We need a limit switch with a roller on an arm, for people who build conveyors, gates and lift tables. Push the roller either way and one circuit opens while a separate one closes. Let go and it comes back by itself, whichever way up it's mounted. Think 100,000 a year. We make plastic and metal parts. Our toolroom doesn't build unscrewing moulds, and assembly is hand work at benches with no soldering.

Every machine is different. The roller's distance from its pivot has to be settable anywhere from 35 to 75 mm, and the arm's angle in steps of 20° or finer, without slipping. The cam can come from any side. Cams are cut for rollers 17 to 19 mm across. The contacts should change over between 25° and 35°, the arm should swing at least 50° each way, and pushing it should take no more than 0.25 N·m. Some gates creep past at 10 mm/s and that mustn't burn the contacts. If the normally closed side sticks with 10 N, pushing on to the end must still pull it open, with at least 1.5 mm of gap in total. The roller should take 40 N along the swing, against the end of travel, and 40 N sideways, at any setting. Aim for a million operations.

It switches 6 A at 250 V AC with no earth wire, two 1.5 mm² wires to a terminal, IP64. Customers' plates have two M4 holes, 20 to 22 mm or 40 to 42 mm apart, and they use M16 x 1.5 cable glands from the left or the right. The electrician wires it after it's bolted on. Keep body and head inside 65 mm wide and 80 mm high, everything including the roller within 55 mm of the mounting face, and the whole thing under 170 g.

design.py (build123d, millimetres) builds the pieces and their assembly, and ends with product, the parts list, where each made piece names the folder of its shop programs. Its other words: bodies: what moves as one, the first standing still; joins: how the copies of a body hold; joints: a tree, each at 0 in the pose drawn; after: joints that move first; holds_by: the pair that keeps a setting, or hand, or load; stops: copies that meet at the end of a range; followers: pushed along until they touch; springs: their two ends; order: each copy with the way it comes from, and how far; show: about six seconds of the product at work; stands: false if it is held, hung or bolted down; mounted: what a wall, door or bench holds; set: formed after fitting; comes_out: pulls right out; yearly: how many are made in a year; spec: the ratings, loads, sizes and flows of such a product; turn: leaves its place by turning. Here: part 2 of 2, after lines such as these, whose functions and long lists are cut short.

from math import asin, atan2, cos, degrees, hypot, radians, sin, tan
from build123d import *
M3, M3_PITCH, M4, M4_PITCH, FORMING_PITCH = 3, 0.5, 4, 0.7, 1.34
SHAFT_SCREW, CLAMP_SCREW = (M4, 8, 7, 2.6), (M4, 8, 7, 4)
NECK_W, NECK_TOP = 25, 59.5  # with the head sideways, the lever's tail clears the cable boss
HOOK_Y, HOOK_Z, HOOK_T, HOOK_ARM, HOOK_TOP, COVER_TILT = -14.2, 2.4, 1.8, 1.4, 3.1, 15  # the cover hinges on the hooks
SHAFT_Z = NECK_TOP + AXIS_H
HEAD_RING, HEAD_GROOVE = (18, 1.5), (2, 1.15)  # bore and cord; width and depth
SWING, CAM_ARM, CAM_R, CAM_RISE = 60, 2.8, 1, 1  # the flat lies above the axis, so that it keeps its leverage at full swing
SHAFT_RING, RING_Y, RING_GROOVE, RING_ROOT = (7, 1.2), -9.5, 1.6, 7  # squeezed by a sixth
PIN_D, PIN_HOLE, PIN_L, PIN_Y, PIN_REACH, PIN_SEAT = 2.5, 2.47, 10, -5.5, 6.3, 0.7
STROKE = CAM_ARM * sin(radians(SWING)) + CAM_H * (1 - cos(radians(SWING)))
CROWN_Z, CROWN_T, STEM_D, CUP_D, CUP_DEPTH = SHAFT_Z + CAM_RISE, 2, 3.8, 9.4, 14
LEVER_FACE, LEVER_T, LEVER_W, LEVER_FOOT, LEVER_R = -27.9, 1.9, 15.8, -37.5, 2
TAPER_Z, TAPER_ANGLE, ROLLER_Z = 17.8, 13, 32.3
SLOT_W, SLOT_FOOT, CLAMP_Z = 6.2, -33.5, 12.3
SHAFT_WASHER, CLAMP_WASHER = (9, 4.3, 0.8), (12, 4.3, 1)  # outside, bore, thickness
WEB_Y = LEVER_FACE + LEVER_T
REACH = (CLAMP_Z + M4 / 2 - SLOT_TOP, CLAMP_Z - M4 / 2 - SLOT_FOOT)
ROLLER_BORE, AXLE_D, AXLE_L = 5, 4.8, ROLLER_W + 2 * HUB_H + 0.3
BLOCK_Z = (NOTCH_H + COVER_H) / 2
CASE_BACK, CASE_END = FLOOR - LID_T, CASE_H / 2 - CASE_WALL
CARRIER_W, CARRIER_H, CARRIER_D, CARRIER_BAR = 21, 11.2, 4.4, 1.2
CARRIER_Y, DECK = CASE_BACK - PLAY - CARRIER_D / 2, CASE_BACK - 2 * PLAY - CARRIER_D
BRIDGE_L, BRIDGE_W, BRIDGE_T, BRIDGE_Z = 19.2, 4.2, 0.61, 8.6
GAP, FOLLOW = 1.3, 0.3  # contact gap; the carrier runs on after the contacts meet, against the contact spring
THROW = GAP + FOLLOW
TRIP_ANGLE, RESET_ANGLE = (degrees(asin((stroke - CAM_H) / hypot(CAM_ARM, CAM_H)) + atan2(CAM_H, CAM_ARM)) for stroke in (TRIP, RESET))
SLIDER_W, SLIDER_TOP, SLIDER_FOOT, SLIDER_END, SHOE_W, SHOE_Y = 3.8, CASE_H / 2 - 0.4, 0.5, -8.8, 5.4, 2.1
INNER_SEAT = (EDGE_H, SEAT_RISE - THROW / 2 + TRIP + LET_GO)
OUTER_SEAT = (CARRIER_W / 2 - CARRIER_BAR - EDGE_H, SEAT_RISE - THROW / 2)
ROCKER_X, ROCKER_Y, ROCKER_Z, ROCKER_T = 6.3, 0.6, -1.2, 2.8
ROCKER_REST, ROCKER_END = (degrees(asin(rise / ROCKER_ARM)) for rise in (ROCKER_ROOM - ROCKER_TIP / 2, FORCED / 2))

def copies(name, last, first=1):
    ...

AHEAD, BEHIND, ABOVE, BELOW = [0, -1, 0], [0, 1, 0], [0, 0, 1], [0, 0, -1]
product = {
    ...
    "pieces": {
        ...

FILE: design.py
        "Stop pin": {"bought": f"hardened dowel pin ISO 8734 {PIN_D} x {PIN_L}", "material": "bearing steel 100Cr6", "finish": "steel", "grams": 0.4},
        "Head O-ring": {"bought": "ORING {}x{}".format(*HEAD_RING), "material": "rubber NBR"},
        "Shaft O-ring": {"bought": "ORING {}x{}".format(*SHAFT_RING), "material": "rubber NBR"},
    },

    "bodies": {
        "frame": ["Body-1"],
        "shaft": ["Shaft-1", "Shaft O-ring-1", "Stop pin-1", "Bracket-1", "Clinch nut-1", "Shaft washer-1", "Shaft screw-1"],
        "clamp": ["Clamp screw-1", "Clamp washer-1"],  # the washer is loose on the slackened screw
        "lever": ["Lever-1", "Roller pin-1"],
        "roller": ["Roller-1"],
        "plunger": ["Plunger-1"],
        "slider": ["Slider-1"],
        "carrier": ["Carrier-1"],
        **{f"rocker {k}": [f"Rocker-{k}"] for k in (1, 2)},
        **{f"bridge {k}": [f"Bridge-{k}", *copies("Moving contact", 2 * k, 2 * k - 1)] for k in (1, 2)},
    },
    "joins": [
        ["Stop pin-1", "Shaft-1", "press"],
        ["Clinch nut-1", "Bracket-1", "press"],
        ["Gasket-1", "Cover-1", "glue"],  # by its self-adhesive back
        ["Contact case-1", "Body-1", "press"],
        ["Case lid-1", "Contact case-1", "snap"],
        *[[name, "Contact case-1", "press"] for name in copies("Terminal", 4)],  # barbed
        # Shanks swell to fill their holes as they are riveted; they are drawn with their play
        ["Roller pin-1", "Lever-1", "stake"],
        *[[f"Moving contact-{k}", f"Bridge-{(k + 1) // 2}", "stake"] for k in range(1, 5)],
        *[[f"Fixed contact-{k}", f"Terminal-{k}", "stake"] for k in range(1, 5)],
    ],
    "joints": [
        # A cam on the machine swings the lever; the return spring centres it through plunger and cam flat
        {"name": "swing", "type": "hinge", "on": "frame", "moves": "shaft", "at": [0, 0, SHAFT_Z], "axis": BEHIND, "range": [-SWING, SWING],
         "after": {"contacts": THROW}, "holds_by": "load"},  # the rockers let it reach its stops only with the NC pair open
        {"name": "clamp", "type": "screw", "on": "shaft", "moves": "clamp", "at": [0, WEB_Y, SHAFT_Z + CLAMP_Z], "axis": AHEAD,
         "pitch": M4_PITCH, "range": [0, 360 * (CLAMP_SCREW[1] - CLAMP_WASHER[2] - LEVER_T) / M4_PITCH], "comes_out": True},
        {"name": "reach", "type": "slide", "on": "shaft", "moves": "lever", "at": [0, WEB_Y, SHAFT_Z], "axis": ABOVE, "range": REACH,
         "after": {"clamp": 180}, "holds_by": ["Clamp washer-1", "Lever-1"]},
        {"name": "roller", "type": "hinge", "on": "lever", "moves": "roller", "at": [0, LEVER_FACE - AXLE_L / 2, SHAFT_Z + ROLLER_Z], "axis": BEHIND},
        {"name": "plunger", "type": "slide", "on": "frame", "moves": "plunger", "at": [0, 0, NECK_TOP], "axis": BELOW, "range": [0, STROKE]},
        {"name": "slider", "type": "slide", "on": "frame", "moves": "slider", "at": [0, 0, BLOCK_Z], "axis": BELOW, "range": [0, STROKE]},
        *[{"name": f"rocker {k}", "type": "hinge", "on": "frame", "moves": f"rocker {k}", "axis": [0, -side, 0],
           "at": [side * ROCKER_X, ROCKER_Y + ROCKER_T / 2, BLOCK_Z + ROCKER_Z], "range": [0, ROCKER_REST + ROCKER_END]} for k, side in ((1, 1), (2, -1))],
        # The snap springs throw the carrier from NC to NO at 29 degrees of swing and back at 17; from 34 degrees the
        # rockers force it if it sticks. A free slide, moved at these angles
        {"name": "contacts", "type": "slide", "on": "frame", "moves": "carrier", "at": [0, CARRIER_Y, BLOCK_Z], "axis": ABOVE, "range": [0, THROW]},
        *[{"name": f"bridge {k}", "type": "slide", "on": "carrier", "moves": f"bridge {k}", "at": [0, CARRIER_Y, BLOCK_Z + side * BRIDGE_Z],
           "axis": BELOW, "range": [0, FOLLOW]} for k, side in ((1, 1), (2, -1))],
        # The bracket can be refitted in steps of 15 degrees and the head in steps of 90 (with the head sideways, the lever
        # clears the cable boss from a roller radius of 34 mm); these settings are not joints
    ],
    "stops": [
        *[{"joint": "swing", "at": end, "between": ["Stop pin-1", "Head-1"]} for end in (-SWING, SWING)],
        *[{"joint": "reach", "at": end, "between": ["Lever-1", "Clamp screw-1"]} for end in REACH],
        *[{"joint": "contacts", "at": end, "between": ["Carrier-1", "Contact case-1"]} for end in (0, THROW)],
        {"joint": "bridge 1", "at": 0, "between": ["Bridge-1", "Carrier-1"]},
        {"joint": "bridge 2", "at": FOLLOW, "between": ["Bridge-2", "Carrier-1"]},
    ],
    "followers": [
        {"joint": "plunger", "between": ["Plunger-1", "Shaft-1"], "toward": -1},
        {"joint": "slider", "between": ["Slider-1", "Plunger-1"], "toward": -1},
        *[{"joint": f"rocker {k}", "between": [f"Rocker-{k}", "Slider-1"], "toward": -1} for k in (1, 2)],  # tipped back by the carrier
        {"joint": "bridge 1", "between": ["Moving contact-1", "Fixed contact-1"], "toward": -1},
        {"joint": "bridge 2", "between": ["Moving contact-3", "Fixed contact-3"], "toward": 1},
    ],

    "springs": [
        {"copy": "Return spring-1", "from": ["frame", [0, 0, NECK_TOP - CUP_DEPTH]], "to": ["plunger", [0, 0, CROWN_Z - CROWN_T]]},
        {"copy": "Slider spring-1", "from": ["frame", [0, 0, BLOCK_Z - CASE_END]], "to": ["slider", [0, 0, BLOCK_Z + SLIDER_FOOT]]},
        *[{"copy": f"Snap spring-{k}", "from": ["slider", [side * INNER_SEAT[0], CARRIER_Y, BLOCK_Z + INNER_SEAT[1]]],
           "to": ["carrier", [side * OUTER_SEAT[0], CARRIER_Y, BLOCK_Z + OUTER_SEAT[1]]]} for k, side in ((1, 1), (2, -1))],
        *[{"copy": f"Contact spring-{k}", "from": ["carrier", [0, CARRIER_Y, BLOCK_Z + (side * CARRIER_H - THROW) / 2]],
           "to": [f"bridge {k}", [0, CARRIER_Y, BLOCK_Z - THROW / 2 + side * BRIDGE_Z + give]]} for k, side, give in ((1, 1, 0), (2, -1, FOLLOW))],
    ],
    "order": [
        {"group": "terminals", "steps": [
            {"put": copies("Terminal", 4)},
            {"put": copies("Fixed contact", 2), "from": BELOW, "travel": 4},
            {"put": copies("Fixed contact", 4, 3), "from": ABOVE, "travel": 4}]},
        *[{"group": f"bridge {k}", "steps": [{"put": [f"Bridge-{k}"]}, {"put": copies("Moving contact", 2 * k, 2 * k - 1), "from": way, "travel": 4}]}
          for k, way in ((1, ABOVE), (2, BELOW))],
        {"group": "carrier", "steps": [
            {"put": ["Carrier-1"]},
            *[{"put": [name], "from": way, "travel": 8} for k, way in ((1, ABOVE), (2, BELOW)) for name in (f"Contact spring-{k}", f"@bridge {k}")]]},
        # The case holds slider and carrier while the snap springs go in, one at a time; each is squeezed to pass its pip
        {"group": "block", "steps": [
            {"put": ["Contact case-1"]},
            *[{"put": names, "from": AHEAD, "travel": 20} for names in (
                copies("Terminal nut", 4), ["@terminals"], copies("Clamp plate", 4), copies("Spring washer", 4), copies("Terminal screw", 4))],
            *[{"put": [name], "from": BEHIND, "travel": 20} for name in (
                "Slider spring-1", "Slider-1", *copies("Rocker", 2), "@carrier", *copies("Snap spring", 2), "Case lid-1")]]},
        {"group": "shaft", "steps": [{"put": ["Shaft-1"]}, {"put": ["Shaft O-ring-1"], "from": AHEAD, "travel": 15}]},
        {"group": "head", "steps": [
            {"put": ["Head-1"]},
            {"put": ["@shaft"], "from": AHEAD, "travel": 35},  # damping grease on journals, cam and O-ring stops the lever's overshoot
            {"put": ["Stop pin-1"], "from": BELOW, "travel": 15}]},
        {"group": "cover", "steps": [{"put": ["Cover-1"]}, {"put": ["Gasket-1"], "from": BEHIND, "travel": 10}]},
        {"group": "bracket", "steps": [{"put": ["Bracket-1"]}, {"put": ["Clinch nut-1"], "from": BEHIND, "travel": 10}]},
        {"group": "lever", "steps": [{"put": ["Lever-1"]}, *[{"put": [name], "from": AHEAD, "travel": 15} for name in ("Roller-1", "Roller pin-1")]]},
        {"put": ["Body-1"]},
        {"put": ["@block"], "from": AHEAD, "travel": 30},
        *[{"put": names, "from": ABOVE, "travel": 35} for names in (
            ["Head O-ring-1"], ["Guide plate-1"], ["Return spring-1"], ["Plunger-1"], ["@head"], copies("Head screw", 4))],
        # The cover is hooked in tilted, clear of gasket seat and mounting screws, and swung shut
        {"put": ["@cover"], "turn": {"at": [0, HOOK_Y, HOOK_Z], "axis": [1, 0, 0], "angle": COVER_TILT}, "path": [[0, 0, HOOK_TOP - HOOK_ARM], [0, -15, 0]]},
        {"put": ["Blanking plug-1"], "from": [-1, 0, 0], "travel": 15},
        *[{"put": [name], "from": AHEAD, "travel": 15} for name in (
            "Cover screw-1", "@bracket", "Shaft washer-1", "Shaft screw-1", "@lever", "Clamp washer-1", "Clamp screw-1")],
    ],

    "show": [
        {"move": {"swing": TRIP_ANGLE, "roller": 90}, "seconds": 0.6},
        {"move": {"contacts": THROW}, "seconds": 0.05},
        {"move": {"swing": SWING, "roller": 180}, "seconds": 0.5},
        {"move": {"swing": RESET_ANGLE, "roller": 300}, "seconds": 0.5},
        {"move": {"contacts": 0}, "seconds": 0.05},
        {"move": {"swing": 0}, "seconds": 0.2},
        {"move": {"clamp": 180}, "seconds": 0.5},
        {"move": {"reach": 30}, "seconds": 1},
        {"move": {"clamp": 0}, "seconds": 0.5},
        {"move": {"swing": -TRIP_ANGLE, "roller": 200}, "seconds": 0.7},
        {"move": {"contacts": THROW}, "seconds": 0.05},
        {"move": {"swing": -SWING, "roller": 100}, "seconds": 0.6},
        {"move": {"swing": -RESET_ANGLE, "roller": 0}, "seconds": 0.5},
        {"move": {"contacts": 0}, "seconds": 0.05},
        {"move": {"swing": 0}, "seconds": 0.2},
    ],
    "stands": False,
    "mounted": ["Body-1"],
    # It switches 6 A and is double insulated, so it has no earth. The fuse, the cable and the plastic gland
    # that seals the open entry and grips the cable are the installer's and are left out
    "spec": {"volts": 250, "ip": 64, "grams": 155,
             "mates": [["Body-1", "M16x1.5"], ["Body-1", "holes 22"], ["Body-1", "holes 42"]],
             # 50 N on the roller: along the swing at full reach, across it at the reach as drawn.
             # At full reach only 15 N is allowed across the swing, until the bracket is worked out for more
             "loads": [{"joint": "swing", "newton_metres": 3.8}, {"on": "Roller-1", "newtons": 50, "way": BEHIND}],
             "work": [{"drive": "swing", "by": "finger", "out": "slider", "travel": STROKE}]},
}
